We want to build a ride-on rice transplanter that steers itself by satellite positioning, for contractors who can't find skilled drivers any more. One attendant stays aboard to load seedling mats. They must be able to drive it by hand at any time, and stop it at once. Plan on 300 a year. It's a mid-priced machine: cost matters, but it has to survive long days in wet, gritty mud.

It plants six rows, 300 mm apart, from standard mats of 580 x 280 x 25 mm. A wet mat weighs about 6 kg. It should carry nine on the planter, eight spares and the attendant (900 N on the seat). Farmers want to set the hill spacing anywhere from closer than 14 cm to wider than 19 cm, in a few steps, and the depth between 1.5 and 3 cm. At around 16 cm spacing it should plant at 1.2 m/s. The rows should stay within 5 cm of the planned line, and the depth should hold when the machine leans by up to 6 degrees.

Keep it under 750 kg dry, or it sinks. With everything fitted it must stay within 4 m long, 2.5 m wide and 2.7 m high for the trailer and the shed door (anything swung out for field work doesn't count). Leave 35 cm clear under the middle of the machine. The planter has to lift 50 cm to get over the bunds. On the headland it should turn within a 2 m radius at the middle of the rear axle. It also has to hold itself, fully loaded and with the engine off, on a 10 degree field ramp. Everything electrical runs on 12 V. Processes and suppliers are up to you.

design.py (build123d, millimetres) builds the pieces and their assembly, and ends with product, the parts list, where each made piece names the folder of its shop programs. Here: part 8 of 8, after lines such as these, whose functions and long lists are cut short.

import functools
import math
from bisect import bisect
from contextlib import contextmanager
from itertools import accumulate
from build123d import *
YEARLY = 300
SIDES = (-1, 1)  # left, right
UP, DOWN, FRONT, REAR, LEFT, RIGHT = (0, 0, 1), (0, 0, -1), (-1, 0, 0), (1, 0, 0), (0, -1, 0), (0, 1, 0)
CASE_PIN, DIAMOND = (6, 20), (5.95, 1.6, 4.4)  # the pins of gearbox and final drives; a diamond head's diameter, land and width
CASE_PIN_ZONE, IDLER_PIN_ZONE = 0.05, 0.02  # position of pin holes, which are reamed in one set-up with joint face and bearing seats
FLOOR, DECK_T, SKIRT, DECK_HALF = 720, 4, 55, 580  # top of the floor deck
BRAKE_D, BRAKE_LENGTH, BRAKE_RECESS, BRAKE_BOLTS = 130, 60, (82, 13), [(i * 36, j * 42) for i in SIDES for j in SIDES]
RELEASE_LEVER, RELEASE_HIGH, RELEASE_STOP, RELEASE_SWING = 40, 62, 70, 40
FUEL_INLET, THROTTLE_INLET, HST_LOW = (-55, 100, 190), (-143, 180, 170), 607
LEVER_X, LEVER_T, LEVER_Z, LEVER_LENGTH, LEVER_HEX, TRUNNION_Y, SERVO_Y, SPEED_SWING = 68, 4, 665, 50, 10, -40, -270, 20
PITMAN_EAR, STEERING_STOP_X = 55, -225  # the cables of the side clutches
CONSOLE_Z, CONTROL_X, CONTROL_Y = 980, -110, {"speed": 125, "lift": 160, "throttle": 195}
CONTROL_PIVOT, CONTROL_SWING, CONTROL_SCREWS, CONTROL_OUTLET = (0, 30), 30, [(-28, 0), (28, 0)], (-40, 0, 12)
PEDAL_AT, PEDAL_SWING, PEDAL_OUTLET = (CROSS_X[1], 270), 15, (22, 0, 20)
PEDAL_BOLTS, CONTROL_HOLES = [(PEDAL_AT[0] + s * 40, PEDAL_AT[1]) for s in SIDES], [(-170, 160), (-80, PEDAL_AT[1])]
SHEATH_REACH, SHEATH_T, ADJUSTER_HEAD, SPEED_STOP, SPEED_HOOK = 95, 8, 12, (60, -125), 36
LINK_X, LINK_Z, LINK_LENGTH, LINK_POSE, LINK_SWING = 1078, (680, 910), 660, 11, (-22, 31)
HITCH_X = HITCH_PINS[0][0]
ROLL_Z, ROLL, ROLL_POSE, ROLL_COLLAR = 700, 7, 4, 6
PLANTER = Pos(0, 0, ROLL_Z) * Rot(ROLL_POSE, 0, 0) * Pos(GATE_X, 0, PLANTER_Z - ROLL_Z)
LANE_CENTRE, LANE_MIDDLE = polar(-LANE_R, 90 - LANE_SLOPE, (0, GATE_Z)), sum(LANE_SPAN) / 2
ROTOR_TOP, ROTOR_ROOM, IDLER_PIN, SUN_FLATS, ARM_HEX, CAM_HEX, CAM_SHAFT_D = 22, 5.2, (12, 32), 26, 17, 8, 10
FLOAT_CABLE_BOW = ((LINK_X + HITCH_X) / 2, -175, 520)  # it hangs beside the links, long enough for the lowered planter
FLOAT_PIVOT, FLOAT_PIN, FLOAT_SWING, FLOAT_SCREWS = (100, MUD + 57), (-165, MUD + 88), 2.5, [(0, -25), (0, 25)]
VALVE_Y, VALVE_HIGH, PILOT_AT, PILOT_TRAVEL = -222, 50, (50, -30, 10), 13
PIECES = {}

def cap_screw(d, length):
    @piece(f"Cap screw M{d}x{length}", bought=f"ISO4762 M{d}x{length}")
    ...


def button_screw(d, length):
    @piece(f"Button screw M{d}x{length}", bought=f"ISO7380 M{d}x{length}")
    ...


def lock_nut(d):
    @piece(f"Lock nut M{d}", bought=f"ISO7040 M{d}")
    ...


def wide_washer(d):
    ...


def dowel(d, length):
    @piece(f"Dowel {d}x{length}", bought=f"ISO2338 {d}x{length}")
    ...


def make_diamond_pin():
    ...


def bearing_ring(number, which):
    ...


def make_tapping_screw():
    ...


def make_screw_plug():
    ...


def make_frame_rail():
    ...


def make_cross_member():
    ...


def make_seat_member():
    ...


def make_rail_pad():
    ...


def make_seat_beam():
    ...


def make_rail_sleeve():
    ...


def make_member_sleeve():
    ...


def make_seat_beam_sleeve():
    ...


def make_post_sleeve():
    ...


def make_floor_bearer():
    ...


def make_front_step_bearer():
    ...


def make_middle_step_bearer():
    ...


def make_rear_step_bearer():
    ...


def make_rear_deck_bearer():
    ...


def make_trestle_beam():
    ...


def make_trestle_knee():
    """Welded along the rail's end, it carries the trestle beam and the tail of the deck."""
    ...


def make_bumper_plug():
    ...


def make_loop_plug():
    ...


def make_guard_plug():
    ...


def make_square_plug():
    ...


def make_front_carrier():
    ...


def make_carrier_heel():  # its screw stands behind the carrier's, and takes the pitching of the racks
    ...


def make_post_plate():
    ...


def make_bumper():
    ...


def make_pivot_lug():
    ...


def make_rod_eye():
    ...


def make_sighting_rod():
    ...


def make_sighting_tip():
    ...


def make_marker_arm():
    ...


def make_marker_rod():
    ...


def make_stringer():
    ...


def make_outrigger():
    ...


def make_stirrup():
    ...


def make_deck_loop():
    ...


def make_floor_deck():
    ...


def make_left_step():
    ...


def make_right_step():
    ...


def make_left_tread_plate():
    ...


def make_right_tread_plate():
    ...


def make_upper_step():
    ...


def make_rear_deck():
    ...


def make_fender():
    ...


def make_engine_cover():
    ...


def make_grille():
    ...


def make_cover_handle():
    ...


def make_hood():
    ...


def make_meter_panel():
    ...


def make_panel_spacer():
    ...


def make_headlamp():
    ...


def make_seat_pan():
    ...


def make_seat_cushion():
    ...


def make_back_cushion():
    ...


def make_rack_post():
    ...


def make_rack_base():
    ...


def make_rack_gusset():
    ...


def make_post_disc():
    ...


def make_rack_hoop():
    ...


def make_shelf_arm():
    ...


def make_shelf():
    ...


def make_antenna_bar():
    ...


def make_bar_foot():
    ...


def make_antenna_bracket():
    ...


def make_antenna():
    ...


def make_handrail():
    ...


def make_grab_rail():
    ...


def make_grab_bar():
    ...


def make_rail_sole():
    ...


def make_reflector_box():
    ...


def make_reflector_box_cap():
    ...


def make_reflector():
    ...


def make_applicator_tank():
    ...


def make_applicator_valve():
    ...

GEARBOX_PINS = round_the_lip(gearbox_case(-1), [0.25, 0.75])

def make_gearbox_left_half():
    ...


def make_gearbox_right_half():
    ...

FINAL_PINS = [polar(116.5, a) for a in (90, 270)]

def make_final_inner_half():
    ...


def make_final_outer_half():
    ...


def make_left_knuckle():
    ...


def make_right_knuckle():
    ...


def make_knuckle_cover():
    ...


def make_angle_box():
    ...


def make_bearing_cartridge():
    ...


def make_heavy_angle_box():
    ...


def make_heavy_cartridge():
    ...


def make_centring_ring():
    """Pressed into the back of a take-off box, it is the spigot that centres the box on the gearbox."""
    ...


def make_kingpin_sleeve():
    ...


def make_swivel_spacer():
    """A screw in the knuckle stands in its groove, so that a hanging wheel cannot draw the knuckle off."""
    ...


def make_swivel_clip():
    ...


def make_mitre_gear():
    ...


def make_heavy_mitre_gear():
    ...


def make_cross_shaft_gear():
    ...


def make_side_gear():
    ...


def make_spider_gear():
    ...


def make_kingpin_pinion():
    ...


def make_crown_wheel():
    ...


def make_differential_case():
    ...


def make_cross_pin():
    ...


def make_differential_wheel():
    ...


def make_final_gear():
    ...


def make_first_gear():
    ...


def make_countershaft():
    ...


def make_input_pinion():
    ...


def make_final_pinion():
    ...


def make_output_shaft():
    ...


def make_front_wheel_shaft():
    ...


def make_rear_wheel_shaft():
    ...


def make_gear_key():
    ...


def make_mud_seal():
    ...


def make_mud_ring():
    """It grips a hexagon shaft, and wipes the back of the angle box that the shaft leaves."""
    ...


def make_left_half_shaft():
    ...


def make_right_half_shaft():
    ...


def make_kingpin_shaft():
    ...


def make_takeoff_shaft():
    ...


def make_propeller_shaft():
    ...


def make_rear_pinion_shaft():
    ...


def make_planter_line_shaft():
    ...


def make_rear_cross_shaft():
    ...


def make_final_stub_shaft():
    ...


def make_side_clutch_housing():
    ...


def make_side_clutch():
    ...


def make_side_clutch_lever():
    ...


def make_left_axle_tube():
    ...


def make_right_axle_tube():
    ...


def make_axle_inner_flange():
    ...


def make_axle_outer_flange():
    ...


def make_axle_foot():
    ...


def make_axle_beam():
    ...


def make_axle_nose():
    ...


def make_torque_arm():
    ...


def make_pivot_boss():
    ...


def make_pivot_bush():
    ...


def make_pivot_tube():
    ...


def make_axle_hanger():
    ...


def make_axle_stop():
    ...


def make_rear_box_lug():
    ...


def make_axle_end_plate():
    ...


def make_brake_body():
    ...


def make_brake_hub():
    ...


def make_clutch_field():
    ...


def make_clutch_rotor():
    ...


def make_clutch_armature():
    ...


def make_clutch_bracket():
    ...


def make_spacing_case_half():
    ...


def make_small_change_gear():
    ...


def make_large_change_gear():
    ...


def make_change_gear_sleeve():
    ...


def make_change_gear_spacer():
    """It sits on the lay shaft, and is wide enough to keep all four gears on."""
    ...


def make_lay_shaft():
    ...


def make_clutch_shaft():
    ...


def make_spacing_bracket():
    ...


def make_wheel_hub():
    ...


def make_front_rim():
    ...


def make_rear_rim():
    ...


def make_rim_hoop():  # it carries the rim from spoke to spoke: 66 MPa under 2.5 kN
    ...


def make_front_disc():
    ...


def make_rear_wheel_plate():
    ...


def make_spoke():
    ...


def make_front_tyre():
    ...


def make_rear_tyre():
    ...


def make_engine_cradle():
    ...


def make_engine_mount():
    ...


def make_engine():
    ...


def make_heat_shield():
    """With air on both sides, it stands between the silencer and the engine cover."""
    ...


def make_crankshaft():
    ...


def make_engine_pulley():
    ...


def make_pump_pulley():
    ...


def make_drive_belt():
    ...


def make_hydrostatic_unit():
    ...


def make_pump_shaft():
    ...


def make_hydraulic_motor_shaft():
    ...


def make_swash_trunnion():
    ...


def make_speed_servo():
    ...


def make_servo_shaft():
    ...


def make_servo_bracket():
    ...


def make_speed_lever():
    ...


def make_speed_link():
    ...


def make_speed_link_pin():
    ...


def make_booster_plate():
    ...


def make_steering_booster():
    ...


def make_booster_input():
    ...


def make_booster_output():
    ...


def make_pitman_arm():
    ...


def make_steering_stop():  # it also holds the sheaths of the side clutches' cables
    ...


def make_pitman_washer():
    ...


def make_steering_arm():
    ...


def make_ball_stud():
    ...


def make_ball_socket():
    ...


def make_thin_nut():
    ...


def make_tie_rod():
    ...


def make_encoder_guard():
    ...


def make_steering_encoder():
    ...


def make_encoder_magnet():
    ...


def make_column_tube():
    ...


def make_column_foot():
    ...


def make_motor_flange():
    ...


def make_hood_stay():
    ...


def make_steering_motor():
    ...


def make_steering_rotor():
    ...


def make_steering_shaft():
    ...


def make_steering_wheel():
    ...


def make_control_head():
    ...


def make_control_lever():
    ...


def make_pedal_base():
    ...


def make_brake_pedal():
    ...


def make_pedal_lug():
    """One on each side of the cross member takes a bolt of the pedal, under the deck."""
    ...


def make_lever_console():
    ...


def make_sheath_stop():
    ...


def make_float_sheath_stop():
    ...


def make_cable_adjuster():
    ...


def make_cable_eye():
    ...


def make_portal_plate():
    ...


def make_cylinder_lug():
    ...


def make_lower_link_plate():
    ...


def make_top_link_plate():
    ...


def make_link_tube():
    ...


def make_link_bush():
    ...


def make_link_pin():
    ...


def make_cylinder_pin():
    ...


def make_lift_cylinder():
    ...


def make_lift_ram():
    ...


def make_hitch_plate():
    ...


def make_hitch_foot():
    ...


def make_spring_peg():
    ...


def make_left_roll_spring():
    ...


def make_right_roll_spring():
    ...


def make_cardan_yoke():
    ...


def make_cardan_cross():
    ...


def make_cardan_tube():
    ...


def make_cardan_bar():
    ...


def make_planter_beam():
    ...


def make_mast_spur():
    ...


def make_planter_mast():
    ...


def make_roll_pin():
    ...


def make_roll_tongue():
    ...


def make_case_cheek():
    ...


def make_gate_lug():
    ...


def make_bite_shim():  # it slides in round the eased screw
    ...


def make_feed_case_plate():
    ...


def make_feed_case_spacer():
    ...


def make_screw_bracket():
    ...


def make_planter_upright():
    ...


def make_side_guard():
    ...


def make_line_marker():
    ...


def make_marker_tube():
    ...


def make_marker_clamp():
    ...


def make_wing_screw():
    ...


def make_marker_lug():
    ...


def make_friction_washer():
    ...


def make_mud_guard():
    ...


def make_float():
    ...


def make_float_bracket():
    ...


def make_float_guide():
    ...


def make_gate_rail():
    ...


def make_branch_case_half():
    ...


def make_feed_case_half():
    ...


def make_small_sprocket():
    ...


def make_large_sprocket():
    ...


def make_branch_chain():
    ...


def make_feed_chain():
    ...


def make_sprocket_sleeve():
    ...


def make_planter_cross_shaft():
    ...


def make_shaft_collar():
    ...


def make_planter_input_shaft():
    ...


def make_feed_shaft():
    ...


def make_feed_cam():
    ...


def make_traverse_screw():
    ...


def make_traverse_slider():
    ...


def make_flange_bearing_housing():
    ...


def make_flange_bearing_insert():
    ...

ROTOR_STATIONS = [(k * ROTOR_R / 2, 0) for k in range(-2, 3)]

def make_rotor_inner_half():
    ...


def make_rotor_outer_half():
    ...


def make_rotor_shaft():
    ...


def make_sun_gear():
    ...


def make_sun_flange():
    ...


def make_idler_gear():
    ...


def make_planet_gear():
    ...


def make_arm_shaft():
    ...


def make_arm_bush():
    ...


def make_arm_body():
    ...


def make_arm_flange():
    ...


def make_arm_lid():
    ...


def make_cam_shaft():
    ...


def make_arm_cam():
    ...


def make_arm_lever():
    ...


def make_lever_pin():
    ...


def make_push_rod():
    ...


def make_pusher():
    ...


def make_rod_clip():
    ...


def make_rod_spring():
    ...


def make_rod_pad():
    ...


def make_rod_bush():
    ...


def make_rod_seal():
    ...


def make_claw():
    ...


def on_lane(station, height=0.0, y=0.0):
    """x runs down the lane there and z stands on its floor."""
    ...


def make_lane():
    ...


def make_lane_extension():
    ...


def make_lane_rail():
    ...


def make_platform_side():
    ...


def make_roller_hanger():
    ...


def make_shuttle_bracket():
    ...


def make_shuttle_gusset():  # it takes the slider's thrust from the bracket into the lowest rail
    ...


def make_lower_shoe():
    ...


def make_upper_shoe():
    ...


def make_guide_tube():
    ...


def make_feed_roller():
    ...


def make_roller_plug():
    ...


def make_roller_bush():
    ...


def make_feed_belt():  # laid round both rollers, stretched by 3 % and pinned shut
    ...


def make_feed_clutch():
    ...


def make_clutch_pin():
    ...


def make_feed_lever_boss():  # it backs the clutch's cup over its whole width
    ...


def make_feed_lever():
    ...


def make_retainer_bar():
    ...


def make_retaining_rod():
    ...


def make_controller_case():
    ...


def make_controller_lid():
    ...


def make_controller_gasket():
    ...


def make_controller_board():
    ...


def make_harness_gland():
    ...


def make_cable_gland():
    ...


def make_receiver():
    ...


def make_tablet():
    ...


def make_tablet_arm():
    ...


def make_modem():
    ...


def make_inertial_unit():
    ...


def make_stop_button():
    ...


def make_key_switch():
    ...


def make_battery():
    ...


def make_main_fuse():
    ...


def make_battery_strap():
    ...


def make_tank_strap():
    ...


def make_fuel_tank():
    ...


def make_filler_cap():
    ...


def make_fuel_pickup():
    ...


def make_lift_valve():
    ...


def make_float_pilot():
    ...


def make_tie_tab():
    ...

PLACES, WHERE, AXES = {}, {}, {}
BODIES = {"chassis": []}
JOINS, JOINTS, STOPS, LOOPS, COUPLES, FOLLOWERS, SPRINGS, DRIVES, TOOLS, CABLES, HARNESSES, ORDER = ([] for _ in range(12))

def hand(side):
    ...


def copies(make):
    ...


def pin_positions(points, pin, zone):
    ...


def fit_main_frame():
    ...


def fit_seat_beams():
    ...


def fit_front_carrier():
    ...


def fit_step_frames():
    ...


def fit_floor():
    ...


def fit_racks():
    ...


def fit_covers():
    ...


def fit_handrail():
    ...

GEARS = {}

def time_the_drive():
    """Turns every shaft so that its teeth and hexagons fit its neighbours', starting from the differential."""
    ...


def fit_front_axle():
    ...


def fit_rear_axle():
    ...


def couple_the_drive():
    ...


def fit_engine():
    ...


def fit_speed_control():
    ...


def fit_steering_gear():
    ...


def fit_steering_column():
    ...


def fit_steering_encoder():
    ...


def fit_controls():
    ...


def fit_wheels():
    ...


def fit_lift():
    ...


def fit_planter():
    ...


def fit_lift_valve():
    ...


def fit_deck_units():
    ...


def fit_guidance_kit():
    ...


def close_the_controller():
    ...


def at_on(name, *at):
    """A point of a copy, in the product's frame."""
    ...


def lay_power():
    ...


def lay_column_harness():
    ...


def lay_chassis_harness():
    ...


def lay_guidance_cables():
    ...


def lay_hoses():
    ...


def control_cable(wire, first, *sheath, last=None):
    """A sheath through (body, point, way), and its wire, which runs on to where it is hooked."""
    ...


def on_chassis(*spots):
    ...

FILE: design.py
def lay_control_cables():
    # The middle float feels the mud: as its nose rises or drops, a push-pull cable shifts the lift valve's pilot, and the planter follows
    head, pilot = at_on(GEARS["float adjuster"], 0, 0, ADJUSTER_HEAD), at_on("Float pilot-1", 10, 0)
    control_cable(3, ("middle float", at_on("Cable eye-1", 0, 25), UP), ("planter roll", head, UP), ("planter roll", tuple((PLANTER * Pos(-240, -70, 175)).position), FRONT),
                  ("hitch", (HITCH_X, -150, 720), FRONT), ("lower link", FLOAT_CABLE_BOW, FRONT),
                  ("chassis", (LINK_X, -200, 750), FRONT), ("chassis", at_on("Lift valve-1", 80, *PILOT_AT[1:]), FRONT), last=("float pilot", pilot, FRONT))
    COUPLES.append({"follows": "float pilot", "drive": "middle float", "ratio": math.radians(FLOAT_PIVOT[0] - FLOAT_PIN[0]), "cable": True})
    for s in SIDES:
        body = f"{hand(s)} clutch lever"
        housing, _, lever = GEARS[body]
        control_cable(2, ("pitman", at_on("Pitman arm-1", 0, s * PITMAN_EAR, 1), REAR),
                      *on_chassis((at_on(GEARS[f"{hand(s)} adjuster"], 0, 0, ADJUSTER_HEAD), REAR), ((-160, s * 130, 575), (0, s, 0)), ((-150, s * 360, 610), (0, s, 0)),
                                  ((-70, s * 412, 655), REAR), ((450, s * 430, 655), REAR), ((760, s * 420, 640), REAR), ((930, s * 400, 612), (3, -s, 0))),
                      ("rear axle", at_on(housing, s * RELEASE_STOP, RELEASE_HIGH, -RELEASE_LEVER), REAR), last=(body, at_on(lever, s * 6, RELEASE_HIGH, -RELEASE_LEVER), REAR))
        COUPLES.append({"follows": body, "drive": "pitman", "ratio": -PITMAN_EAR / RELEASE_LEVER, "cable": True})

    def from_the_console(name, *way, **more):
        shift = (CONTROL_Y[name] - CONTROL_Y["lift"]) / 7
        head, lever = GEARS[name + " handle"]
        hole = (CONTROL_HOLES[0][0] + abs(shift) - 3, CONTROL_HOLES[0][1] + shift, FLOOR)
        control_cable(3, (name + " handle", at_on(lever, 0, 0, CONTROL_OUTLET[2]), FRONT) if more else None,
                      *on_chassis((at_on(head, *CONTROL_OUTLET), FRONT), ((-215, CONTROL_Y[name], 900), DOWN), (hole, DOWN), *way), **more)
    from_the_console("speed", ((-150, 90, 685), LEFT), ((-40, 25, 660), REAR), (at_on(GEARS["speed adjuster"], 0, 0, ADJUSTER_HEAD), LEFT), last=("speed", at_on("Speed lever-1", 0, -SPEED_HOOK), LEFT))
    COUPLES.append({"follows": "speed handle", "drive": "speed", "ratio": CONTROL_SWING / SPEED_SWING, "cable": True})
    from_the_console("lift", ((-165, 80, 695), LEFT), ((-165, -120, 695), LEFT), ((-60, -205, 698), REAR), ((60, -215, 698), REAR), ((200, -290, 698), REAR), ((470, -285, 698), REAR),
                     (at_on("Lift valve-1", -28, *PILOT_AT[1:]), REAR))
    from_the_console("throttle", ((-110, 225, 695), REAR), ((200, 228, 698), REAR), ((260, 190, 790), UP), (at_on("Engine-1", *THROTTLE_INLET), REAR))
    control_cable(2, None, *on_chassis((at_on("Pedal base-1", *PEDAL_OUTLET), REAR), ((-115, PEDAL_AT[1], 745), REAR), ((*CONTROL_HOLES[1], FLOOR - 5), DOWN), ((-20, 255, 685), REAR), ((540, 245, 650), REAR),
                                       ((660, 130, 603), (1, -1, 0)), (at_on("Brake body-1", -50, 0, BRAKE_LENGTH), REAR)))


if __name__ == "__main__":
    time_the_drive()
    fit_main_frame()
    fit_rear_axle()
    fit_front_axle()
    couple_the_drive()
    fit_speed_control()
    fit_engine()
    fit_front_carrier()
    fit_steering_gear()
    fit_steering_encoder()
    fit_seat_beams()
    fit_lift()
    fit_lift_valve()
    fit_wheels()
    fit_step_frames()
    fit_floor()
    fit_steering_column()
    fit_controls()
    fit_deck_units()
    fit_racks()
    fit_guidance_kit()
    close_the_controller()
    fit_covers()
    fit_handrail()
    fit_planter()
    lay_power()
    lay_column_harness()
    lay_chassis_harness()
    lay_guidance_cables()
    lay_hoses()
    lay_control_cables()
    assembly = Compound(children=[
        *copies(make_frame_rail),  # Frame rail
        *copies(make_cross_member),  # Cross member
        *copies(make_seat_member),  # Seat member
        *copies(make_member_sleeve),  # Member sleeve
        *copies(make_rail_pad),  # Rail pad
        *copies(make_rail_sleeve),  # Rail sleeve
        *copies(make_floor_bearer),  # Floor bearer
        *copies(make_trestle_knee),  # Trestle knee
        *copies(make_trestle_beam),  # Trestle beam
        *copies(make_engine_cradle),  # Engine cradle
        *copies(make_booster_plate),  # Booster plate
        *copies(make_servo_bracket),  # Servo bracket
        *copies(make_axle_hanger),  # Axle hanger
        *copies(make_steering_stop),  # Steering stop
        *copies(make_pedal_lug),  # Pedal lug
        *copies(make_sheath_stop),  # Sheath stop
        *copies(make_clutch_bracket),  # Clutch bracket
        *copies(make_axle_stop),  # Axle stop
        *copies(make_portal_plate),  # Portal plate
        *copies(make_cylinder_lug),  # Cylinder lug
        *copies(make_tie_tab),  # Tie tab
        *copies(make_cable_adjuster),  # Cable adjuster
        *copies(make_axle_beam),  # Axle beam
        *copies(make_torque_arm),  # Torque arm
        *copies(make_axle_nose),  # Axle nose
        *copies(make_pivot_boss),  # Pivot boss
        *copies(make_rear_box_lug),  # Rear box lug
        *copies(make_axle_end_plate),  # Axle end plate
        *copies(make_pivot_bush),  # Pivot bush
        *copies(make_heavy_angle_box),  # Heavy angle box
        *copies(make_heavy_cartridge),  # Heavy cartridge
        *copies(make_cross_shaft_gear),  # Cross shaft gear
        *copies(make_heavy_mitre_gear),  # Heavy mitre gear
        *copies(make_side_clutch_housing),  # Side clutch housing
        *copies(make_side_clutch),  # Side clutch
        *copies(make_side_clutch_lever),  # Side clutch lever
        *copies(make_mud_ring),  # Mud ring
        *copies(make_rear_cross_shaft),  # Rear cross shaft
        *copies(make_final_inner_half),  # Final inner half
        *copies(make_final_pinion),  # Final pinion
        *copies(make_final_stub_shaft),  # Final stub shaft
        *copies(make_rear_wheel_shaft),  # Rear wheel shaft
        *copies(make_gear_key),  # Gear key
        *copies(make_final_gear),  # Final gear
        *copies(make_final_outer_half),  # Final outer half
        *copies(make_screw_plug),  # Screw plug
        *copies(make_mud_seal),  # Mud seal
        *copies(make_wheel_hub),  # Wheel hub
        *copies(make_pivot_tube),  # Pivot tube

        *copies(make_rear_pinion_shaft),  # Rear pinion shaft
        *copies(make_brake_body),  # Brake body
        *copies(make_brake_hub),  # Brake hub
        *copies(make_clutch_field),  # Clutch field
        *copies(make_clutch_rotor),  # Clutch rotor
        *copies(make_clutch_armature),  # Clutch armature
        *copies(make_spacing_case_half),  # Spacing case half
        *copies(make_change_gear_sleeve),  # Change gear sleeve
        *copies(make_lay_shaft),  # Lay shaft
        *copies(make_clutch_shaft),  # Clutch shaft
        *copies(make_small_change_gear),  # Small change gear
        *copies(make_large_change_gear),  # Large change gear
        *copies(make_change_gear_spacer),  # Change gear spacer
        *copies(make_spacing_bracket),  # Spacing bracket
        *copies(make_axle_foot),  # Axle foot
        *copies(make_planter_line_shaft),  # Planter line shaft
        *copies(make_propeller_shaft),  # Propeller shaft
        *copies(make_gearbox_left_half),  # Gearbox left half
        *copies(make_input_pinion),  # Input pinion
        *copies(make_countershaft),  # Countershaft
        *copies(make_first_gear),  # First gear
        *copies(make_output_shaft),  # Output shaft
        *copies(make_differential_case),  # Differential case
        *copies(make_side_gear),  # Side gear
        *copies(make_spider_gear),  # Spider gear
        *copies(make_cross_pin),  # Cross pin
        *copies(make_differential_wheel),  # Differential wheel
        *copies(make_gearbox_right_half),  # Gearbox right half
        *copies(make_centring_ring),  # Centring ring
        *copies(make_takeoff_shaft),  # Takeoff shaft
        *copies(make_angle_box),  # Angle box
        *copies(make_bearing_cartridge),  # Bearing cartridge
        *copies(make_mitre_gear),  # Mitre gear
        *copies(make_hydrostatic_unit),  # Hydrostatic unit
        *copies(make_hydraulic_motor_shaft),  # Hydraulic motor shaft
        *copies(make_pump_shaft),  # Pump shaft
        *copies(make_swash_trunnion),  # Swash trunnion
        *copies(make_pump_pulley),  # Pump pulley
        *copies(make_left_axle_tube),  # Left axle tube
        *copies(make_axle_inner_flange),  # Axle inner flange
        *copies(make_axle_outer_flange),  # Axle outer flange
        *copies(make_kingpin_sleeve),  # Kingpin sleeve
        *copies(make_left_half_shaft),  # Left half shaft
        *copies(make_kingpin_shaft),  # Kingpin shaft
        *copies(make_swivel_spacer),  # Swivel spacer
        *copies(make_swivel_clip),  # Swivel clip
        *copies(make_kingpin_pinion),  # Kingpin pinion
        *copies(make_left_knuckle),  # Left knuckle
        *copies(make_front_wheel_shaft),  # Front wheel shaft
        *copies(make_crown_wheel),  # Crown wheel
        *copies(make_knuckle_cover),  # Knuckle cover
        *copies(make_steering_arm),  # Steering arm
        *copies(make_right_axle_tube),  # Right axle tube
        *copies(make_right_half_shaft),  # Right half shaft
        *copies(make_right_knuckle),  # Right knuckle
        *copies(make_speed_servo),  # Speed servo
        *copies(make_servo_shaft),  # Servo shaft
        *copies(make_speed_lever),  # Speed lever
        *copies(make_speed_link),  # Speed link
        *copies(make_speed_link_pin),  # Speed link pin
        *copies(make_engine),  # Engine
        *copies(make_crankshaft),  # Crankshaft
        *copies(make_engine_pulley),  # Engine pulley
        *copies(make_heat_shield),  # Heat shield
        *copies(make_engine_mount),  # Engine mount
        *copies(make_drive_belt),  # Drive belt
        *copies(make_front_carrier),  # Front carrier
        *copies(make_post_plate),  # Post plate
        *copies(make_carrier_heel),  # Carrier heel
        *copies(make_bumper),  # Bumper
        *copies(make_pivot_lug),  # Pivot lug
        *copies(make_bumper_plug),  # Bumper plug
        *copies(make_rod_eye),  # Rod eye
        *copies(make_sighting_rod),  # Sighting rod
        *copies(make_sighting_tip),  # Sighting tip
        *copies(make_tie_rod),  # Tie rod
        *copies(make_thin_nut),  # Thin nut M12
        *copies(make_ball_stud),  # Ball stud
        *copies(make_ball_socket),  # Ball socket
        *copies(make_steering_booster),  # Steering booster
        *copies(make_booster_input),  # Booster input
        *copies(make_booster_output),  # Booster output
        *copies(make_pitman_arm),  # Pitman arm
        *copies(make_pitman_washer),  # Pitman washer
        *copies(make_encoder_magnet),  # Encoder magnet
        *copies(make_encoder_guard),  # Encoder guard
        *copies(make_steering_encoder),  # Steering encoder
        *copies(make_seat_beam),  # Seat beam
        *copies(make_seat_beam_sleeve),  # Seat beam sleeve
        *copies(make_link_tube),  # Link tube
        *copies(make_lower_link_plate),  # Lower link plate
        *copies(make_link_bush),  # Link bush
        *copies(make_top_link_plate),  # Top link plate
        *copies(make_lift_cylinder),  # Lift cylinder
        *copies(make_lift_ram),  # Lift ram
        *copies(make_cylinder_pin),  # Cylinder pin
        *copies(make_hitch_foot),  # Hitch foot
        *copies(make_hitch_plate),  # Hitch plate
        *copies(make_spring_peg),  # Spring peg
        *copies(make_link_pin),  # Link pin
        *copies(make_lift_valve),  # Lift valve
        *copies(make_float_pilot),  # Float pilot
        *copies(make_front_disc),  # Front disc
        *copies(make_front_rim),  # Front rim
        *copies(make_front_tyre),  # Front tyre
        *copies(make_rear_wheel_plate),  # Rear wheel plate
        *copies(make_spoke),  # Spoke
        *copies(make_rim_hoop),  # Rim hoop
        *copies(make_rear_rim),  # Rear rim
        *copies(make_rear_tyre),  # Rear tyre
        *copies(make_stringer),  # Stringer
        *copies(make_outrigger),  # Outrigger
        *copies(make_stirrup),  # Stirrup
        *copies(make_front_step_bearer),  # Front step bearer
        *copies(make_middle_step_bearer),  # Middle step bearer
        *copies(make_rear_step_bearer),  # Rear step bearer
        *copies(make_left_tread_plate),  # Left tread plate
        *copies(make_deck_loop),  # Deck loop
        *copies(make_loop_plug),  # Loop plug
        *copies(make_right_tread_plate),  # Right tread plate
        *copies(make_floor_deck),  # Floor deck
        *copies(make_left_step),  # Left step
        *copies(make_right_step),  # Right step
        *copies(make_column_tube),  # Column tube
        *copies(make_column_foot),  # Column foot
        *copies(make_motor_flange),  # Motor flange
        *copies(make_hood_stay),  # Hood stay
        *copies(make_lever_console),  # Lever console
        *copies(make_steering_motor),  # Steering motor
        *copies(make_steering_rotor),  # Steering rotor
        *copies(make_steering_shaft),  # Steering shaft
        *copies(make_steering_wheel),  # Steering wheel
        *copies(make_control_head),  # Control head
        *copies(make_control_lever),  # Control lever
        *copies(make_pedal_base),  # Pedal base
        *copies(make_brake_pedal),  # Brake pedal
        *copies(make_battery),  # Battery
        *copies(make_battery_strap),  # Battery strap
        *copies(make_main_fuse),  # Main fuse
        *copies(make_fuel_tank),  # Fuel tank
        *copies(make_tank_strap),  # Tank strap
        *copies(make_fuel_pickup),  # Fuel pickup
        *copies(make_headlamp),  # Headlamp
        *copies(make_rack_post),  # Rack post
        *copies(make_post_sleeve),  # Post sleeve
        *copies(make_rack_base),  # Rack base
        *copies(make_rack_hoop),  # Rack hoop
        *copies(make_rack_gusset),  # Rack gusset
        *copies(make_post_disc),  # Post disc
        *copies(make_shelf_arm),  # Shelf arm
        *copies(make_square_plug),  # Square plug
        *copies(make_shelf),  # Shelf
        *copies(make_marker_arm),  # Marker arm
        *copies(make_marker_rod),  # Marker rod
        *copies(make_antenna_bar),  # Antenna bar
        *copies(make_bar_foot),  # Bar foot
        *copies(make_antenna_bracket),  # Antenna bracket
        *copies(make_antenna),  # Antenna
        *copies(make_inertial_unit),  # Inertial unit
        *copies(make_controller_case),  # Controller case
        *copies(make_controller_board),  # Controller board
        *copies(make_harness_gland),  # Harness gland
        *copies(make_cable_gland),  # Cable gland
        *copies(make_key_switch),  # Key switch
        *copies(make_receiver),  # Receiver
        *copies(make_tablet),  # Tablet
        *copies(make_tablet_arm),  # Tablet arm
        *copies(make_modem),  # Modem
        *copies(make_controller_gasket),  # Controller gasket
        *copies(make_controller_lid),  # Controller lid
        *copies(make_hood),  # Hood
        *copies(make_filler_cap),  # Filler cap
        *copies(make_panel_spacer),  # Panel spacer
        *copies(make_meter_panel),  # Meter panel
        *copies(make_stop_button),  # Stop button
        *copies(make_engine_cover),  # Engine cover
        *copies(make_grille),  # Grille
        *copies(make_cover_handle),  # Cover handle
        *copies(make_rear_deck),  # Rear deck
        *copies(make_rear_deck_bearer),  # Rear deck bearer
        *copies(make_fender),  # Fender
        *copies(make_seat_pan),  # Seat pan
        *copies(make_seat_cushion),  # Seat cushion
        *copies(make_back_cushion),  # Back cushion
        *copies(make_upper_step),  # Upper step
        *copies(make_handrail),  # Handrail
        *copies(make_rail_sole),  # Rail sole
        *copies(make_grab_bar),  # Grab bar
        *copies(make_grab_rail),  # Grab rail
        *copies(make_reflector_box),  # Reflector box
        *copies(make_reflector_box_cap),  # Reflector box cap
        *copies(make_reflector),  # Reflector
        *copies(make_applicator_tank),  # Applicator tank
        *copies(make_applicator_valve),  # Applicator valve
        *copies(make_planter_beam),  # Planter beam
        *copies(make_mast_spur),  # Mast spur
        *copies(make_planter_mast),  # Planter mast
        *copies(make_roll_pin),  # Roll pin
        *copies(make_roll_tongue),  # Roll tongue
        *copies(make_feed_case_plate),  # Feed case plate
        *copies(make_screw_bracket),  # Screw bracket
        *copies(make_float_sheath_stop),  # Float sheath stop
        *copies(make_float_guide),  # Float guide
        *copies(make_case_cheek),  # Case cheek
        *copies(make_gate_lug),  # Gate lug
        *copies(make_planter_upright),  # Planter upright
        *copies(make_side_guard),  # Side guard
        *copies(make_marker_lug),  # Marker lug
        *copies(make_guard_plug),  # Guard plug
        *copies(make_branch_case_half),  # Branch case half
        *copies(make_sprocket_sleeve),  # Sprocket sleeve
        *copies(make_small_sprocket),  # Small sprocket
        *copies(make_branch_chain),  # Branch chain
        *copies(make_rotor_shaft),  # Rotor shaft
        *copies(make_sun_flange),  # Sun flange
        *copies(make_rotor_inner_half),  # Rotor inner half
        *copies(make_sun_gear),  # Sun gear
        *copies(make_idler_gear),  # Idler gear
        *copies(make_planet_gear),  # Planet gear
        *copies(make_rotor_outer_half),  # Rotor outer half
        *copies(make_arm_shaft),  # Arm shaft
        *copies(make_arm_flange),  # Arm flange
        *copies(make_arm_bush),  # Arm bush
        *copies(make_arm_body),  # Arm body
        *copies(make_rod_bush),  # Rod bush
        *copies(make_rod_seal),  # Rod seal
        *copies(make_rod_pad),  # Rod pad
        *copies(make_rod_spring),  # Rod spring
        *copies(make_push_rod),  # Push rod
        *copies(make_pusher),  # Pusher
        *copies(make_rod_clip),  # Rod clip
        *copies(make_claw),  # Claw
        *copies(make_cam_shaft),  # Cam shaft
        *copies(make_arm_cam),  # Arm cam
        *copies(make_lever_pin),  # Lever pin
        *copies(make_arm_lever),  # Arm lever
        *copies(make_arm_lid),  # Arm lid
        *copies(make_feed_case_half),  # Feed case half
        *copies(make_large_sprocket),  # Large sprocket
        *copies(make_feed_chain),  # Feed chain
        *copies(make_feed_case_spacer),  # Feed case spacer
        *copies(make_planter_cross_shaft),  # Planter cross shaft
        *copies(make_shaft_collar),  # Shaft collar
        *copies(make_planter_input_shaft),  # Planter input shaft
        *copies(make_feed_shaft),  # Feed shaft
        *copies(make_feed_cam),  # Feed cam
        *copies(make_traverse_screw),  # Traverse screw
        *copies(make_traverse_slider),  # Traverse slider
        *copies(make_flange_bearing_housing),  # Flange bearing housing
        *copies(make_flange_bearing_insert),  # Flange bearing insert
        *copies(make_mud_guard),  # Mud guard
        *copies(make_friction_washer),  # Friction washer
        *copies(make_marker_tube),  # Marker tube
        *copies(make_marker_clamp),  # Marker clamp
        *copies(make_line_marker),  # Line marker
        *copies(make_wing_screw),  # Wing screw
        *copies(make_float),  # Float
        *copies(make_float_bracket),  # Float bracket
        *copies(make_tapping_screw),  # Tapping screw
        *copies(make_cable_eye),  # Cable eye
        *copies(make_bite_shim),  # Bite shim
        *copies(make_gate_rail),  # Gate rail
        *copies(make_platform_side),  # Platform side
        *copies(make_lane_rail),  # Lane rail
        *copies(make_roller_hanger),  # Roller hanger
        *copies(make_shuttle_bracket),  # Shuttle bracket
        *copies(make_shuttle_gusset),  # Shuttle gusset
        *copies(make_lower_shoe),  # Lower shoe
        *copies(make_upper_shoe),  # Upper shoe
        *copies(make_guide_tube),  # Guide tube
        *copies(make_roller_bush),  # Roller bush
        *copies(make_clutch_pin),  # Clutch pin
        *copies(make_feed_lever),  # Feed lever
        *copies(make_feed_lever_boss),  # Feed lever boss
        *copies(make_feed_clutch),  # Feed clutch
        *copies(make_feed_roller),  # Feed roller
        *copies(make_roller_plug),  # Roller plug
        *copies(make_feed_belt),  # Feed belt
        *copies(make_lane),  # Lane
        *copies(make_lane_extension),  # Lane extension
        *copies(make_retainer_bar),  # Retainer bar
        *copies(make_retaining_rod),  # Retaining rod
        *copies(make_cardan_yoke),  # Cardan yoke
        *copies(make_cardan_cross),  # Cardan cross
        *copies(make_cardan_bar),  # Cardan bar
        *copies(make_cardan_tube),  # Cardan tube
        *copies(make_left_roll_spring),  # Left roll spring
        *copies(make_right_roll_spring),  # Right roll spring
        *copies(bearing_ring("3206", "inner")),  # Bearing 3206 inner ring
        *copies(bearing_ring("3206", "outer")),  # Bearing 3206 outer ring
        *copies(bearing_ring("6004", "inner")),  # Bearing 6004 inner ring
        *copies(bearing_ring("6004", "outer")),  # Bearing 6004 outer ring
        *copies(bearing_ring("6006", "inner")),  # Bearing 6006 inner ring
        *copies(bearing_ring("6006", "outer")),  # Bearing 6006 outer ring
        *copies(bearing_ring("6008", "inner")),  # Bearing 6008 inner ring
        *copies(bearing_ring("6008", "outer")),  # Bearing 6008 outer ring
        *copies(bearing_ring("6205", "inner")),  # Bearing 6205 inner ring
        *copies(bearing_ring("6205", "outer")),  # Bearing 6205 outer ring
        *copies(bearing_ring("6207", "inner")),  # Bearing 6207 inner ring
        *copies(bearing_ring("6207", "outer")),  # Bearing 6207 outer ring
        *copies(bearing_ring("6806", "inner")),  # Bearing 6806 inner ring
        *copies(bearing_ring("6806", "outer")),  # Bearing 6806 outer ring
        *copies(bearing_ring("6906", "inner")),  # Bearing 6906 inner ring
        *copies(bearing_ring("6906", "outer")),  # Bearing 6906 outer ring
        *copies(bearing_ring("6913", "inner")),  # Bearing 6913 inner ring
        *copies(bearing_ring("6913", "outer")),  # Bearing 6913 outer ring
        *copies(bearing_ring("NJ205", "inner")),  # Bearing NJ205 inner ring
        *copies(bearing_ring("NJ205", "outer")),  # Bearing NJ205 outer ring
        *copies(button_screw(4, 12)),  # Button screw M4x12
        *copies(button_screw(4, 25)),  # Button screw M4x25
        *copies(button_screw(4, 8)),  # Button screw M4x8
        *copies(button_screw(5, 12)),  # Button screw M5x12
        *copies(button_screw(5, 6)),  # Button screw M5x6
        *copies(cap_screw(10, 110)),  # Cap screw M10x110
        *copies(cap_screw(10, 20)),  # Cap screw M10x20
        *copies(cap_screw(10, 35)),  # Cap screw M10x35
        *copies(cap_screw(10, 50)),  # Cap screw M10x50
        *copies(cap_screw(10, 60)),  # Cap screw M10x60
        *copies(cap_screw(3, 8)),  # Cap screw M3x8
        *copies(cap_screw(5, 12)),  # Cap screw M5x12
        *copies(cap_screw(5, 16)),  # Cap screw M5x16
        *copies(cap_screw(6, 10)),  # Cap screw M6x10
        *copies(cap_screw(6, 16)),  # Cap screw M6x16
        *copies(cap_screw(6, 20)),  # Cap screw M6x20
        *copies(cap_screw(6, 25)),  # Cap screw M6x25
        *copies(cap_screw(6, 35)),  # Cap screw M6x35
        *copies(cap_screw(6, 40)),  # Cap screw M6x40
        *copies(cap_screw(6, 50)),  # Cap screw M6x50
        *copies(cap_screw(6, 65)),  # Cap screw M6x65
        *copies(cap_screw(6, 90)),  # Cap screw M6x90
        *copies(cap_screw(8, 120)),  # Cap screw M8x120
        *copies(cap_screw(8, 130)),  # Cap screw M8x130
        *copies(cap_screw(8, 140)),  # Cap screw M8x140
        *copies(cap_screw(8, 16)),  # Cap screw M8x16
        *copies(cap_screw(8, 20)),  # Cap screw M8x20
        *copies(cap_screw(8, 25)),  # Cap screw M8x25
        *copies(cap_screw(8, 35)),  # Cap screw M8x35
        *copies(cap_screw(8, 70)),  # Cap screw M8x70
        *copies(dowel(12, 32)),  # Dowel 12x32
        *copies(dowel(20, 70)),  # Dowel 20x70
        *copies(dowel(5, 16)),  # Dowel 5x16
        *copies(dowel(6, 20)),  # Dowel 6x20
        *copies(make_diamond_pin),  # Diamond pin
        *copies(lock_nut(10)),  # Lock nut M10
        *copies(lock_nut(16)),  # Lock nut M16
        *copies(lock_nut(20)),  # Lock nut M20
        *copies(lock_nut(6)),  # Lock nut M6
        *copies(lock_nut(8)),  # Lock nut M8
        *copies(wide_washer(20)),  # Wide washer M20
        *copies(wide_washer(5)),  # Wide washer M5
        *copies(wide_washer(8)),  # Wide washer M8
    ])

    PICKS = 3
    product = {
        "name": "Self-driving six-row rice transplanter",
        "yearly": YEARLY,
        "pieces": {make.piece: PIECES[make.piece] for make in PLACES},
        "bodies": BODIES, "joins": JOINS, "joints": JOINTS, "stops": STOPS, "loops": LOOPS, "couples": COUPLES,
        "followers": FOLLOWERS, "springs": SPRINGS, "drives": DRIVES, "order": ORDER,
        "rolls": {"along": FRONT, "driven_by": "left rear wheel",
                  "wheels": [[f"{hand(s)} rear wheel", f"Rear tyre-{k}"] for k, s in enumerate(SIDES, 1)]},  # the front wheels turn by their gears
        "tools": [{"on": "Lane-3", "at": list((PLANTER * on_lane(LANE_MIDDLE)).position), "payload_kg": 54}],  # nine wet mats
        "carries": [{"on": ["Seat pan-1"], "newtons": 900}, {"on": [f"Shelf-{k}" for k in range(1, 9)], "newtons": 480}],
        "tolerances": {
            "Gearbox left half": pin_positions(GEARBOX_PINS, CASE_PIN, CASE_PIN_ZONE),
            "Gearbox right half": pin_positions([(-x, y) for x, y in GEARBOX_PINS], CASE_PIN, CASE_PIN_ZONE),
            **{f"Final {half} half": pin_positions(FINAL_PINS, CASE_PIN, CASE_PIN_ZONE) for half in ("inner", "outer")},
            **{f"Rotor {half} half": pin_positions(ROTOR_STATIONS[1::2], IDLER_PIN, IDLER_PIN_ZONE) for half in ("inner", "outer")},
        },
        "spec": {"grams": 640000, "volts": 12},
        # Rails: BAT, 12 V 21 A, from the battery and the engine's 20 A charging coil, fused 25 A by the main fuse on the plus post (harness Supply, J1);
        #   the starter, 150 A for seconds, hangs on the post itself, ahead of the fuse (Starter); its lead carries the charging current too.
        #   AUX, 3.5 A, by F5 and the key switch (Key, J5): receiver with modem and antennas (Receiver, J4; Mast), tablet (Tablet),
        #   inertial unit (Chassis, J3), headlamp on Q6 and the stop button (Column, J2).
        #   ACT, 17 A, by relay K1, whose coil the stop button breaks. It feeds four fused rails:
        #   STEER, 7 A: steering motor with its own CAN driver (Column). DRIVE, 3.8 A: speed servo on CAN, ignition, starter relay on Q1 (Chassis).
        #   LIFT, 4.5 A: lift valve on Q2 and Q3, planting clutch on Q4 (Chassis). HOLD, 2 A: brake valve on Q5; without current or oil the brake bites (Chassis).
        #   +5V, 0.1 A, from AUX: steering encoder (Column) and lift sensor (Chassis), read by U3 at PA0 and PA1. +3V3 feeds U3 and the CAN driver.
        "cables": CABLES,
        "harnesses": HARNESSES,
        "show": [
            {"move": {"lift": -11.5, "planter roll": -ROLL_POSE, "speed": 15, "crankshaft": 180}, "seconds": 1},
            {"move": {"lift": -11, "planter roll": 0.5 - ROLL_POSE, "countershaft": 360 * PICKS, "crankshaft": 1260}, "seconds": 4, "steady": True},
            {"move": {"lift": 20, "planter roll": -ROLL_POSE, "speed": 0, "mat feed": 27}, "seconds": 1.2},
            {"move": {"lift": 19, "planter roll": 2, "steering": 480}, "seconds": 1},
            {"move": {"lift": 0, "planter roll": 0, "steering": -120}, "seconds": 1.2},
        ],
    }
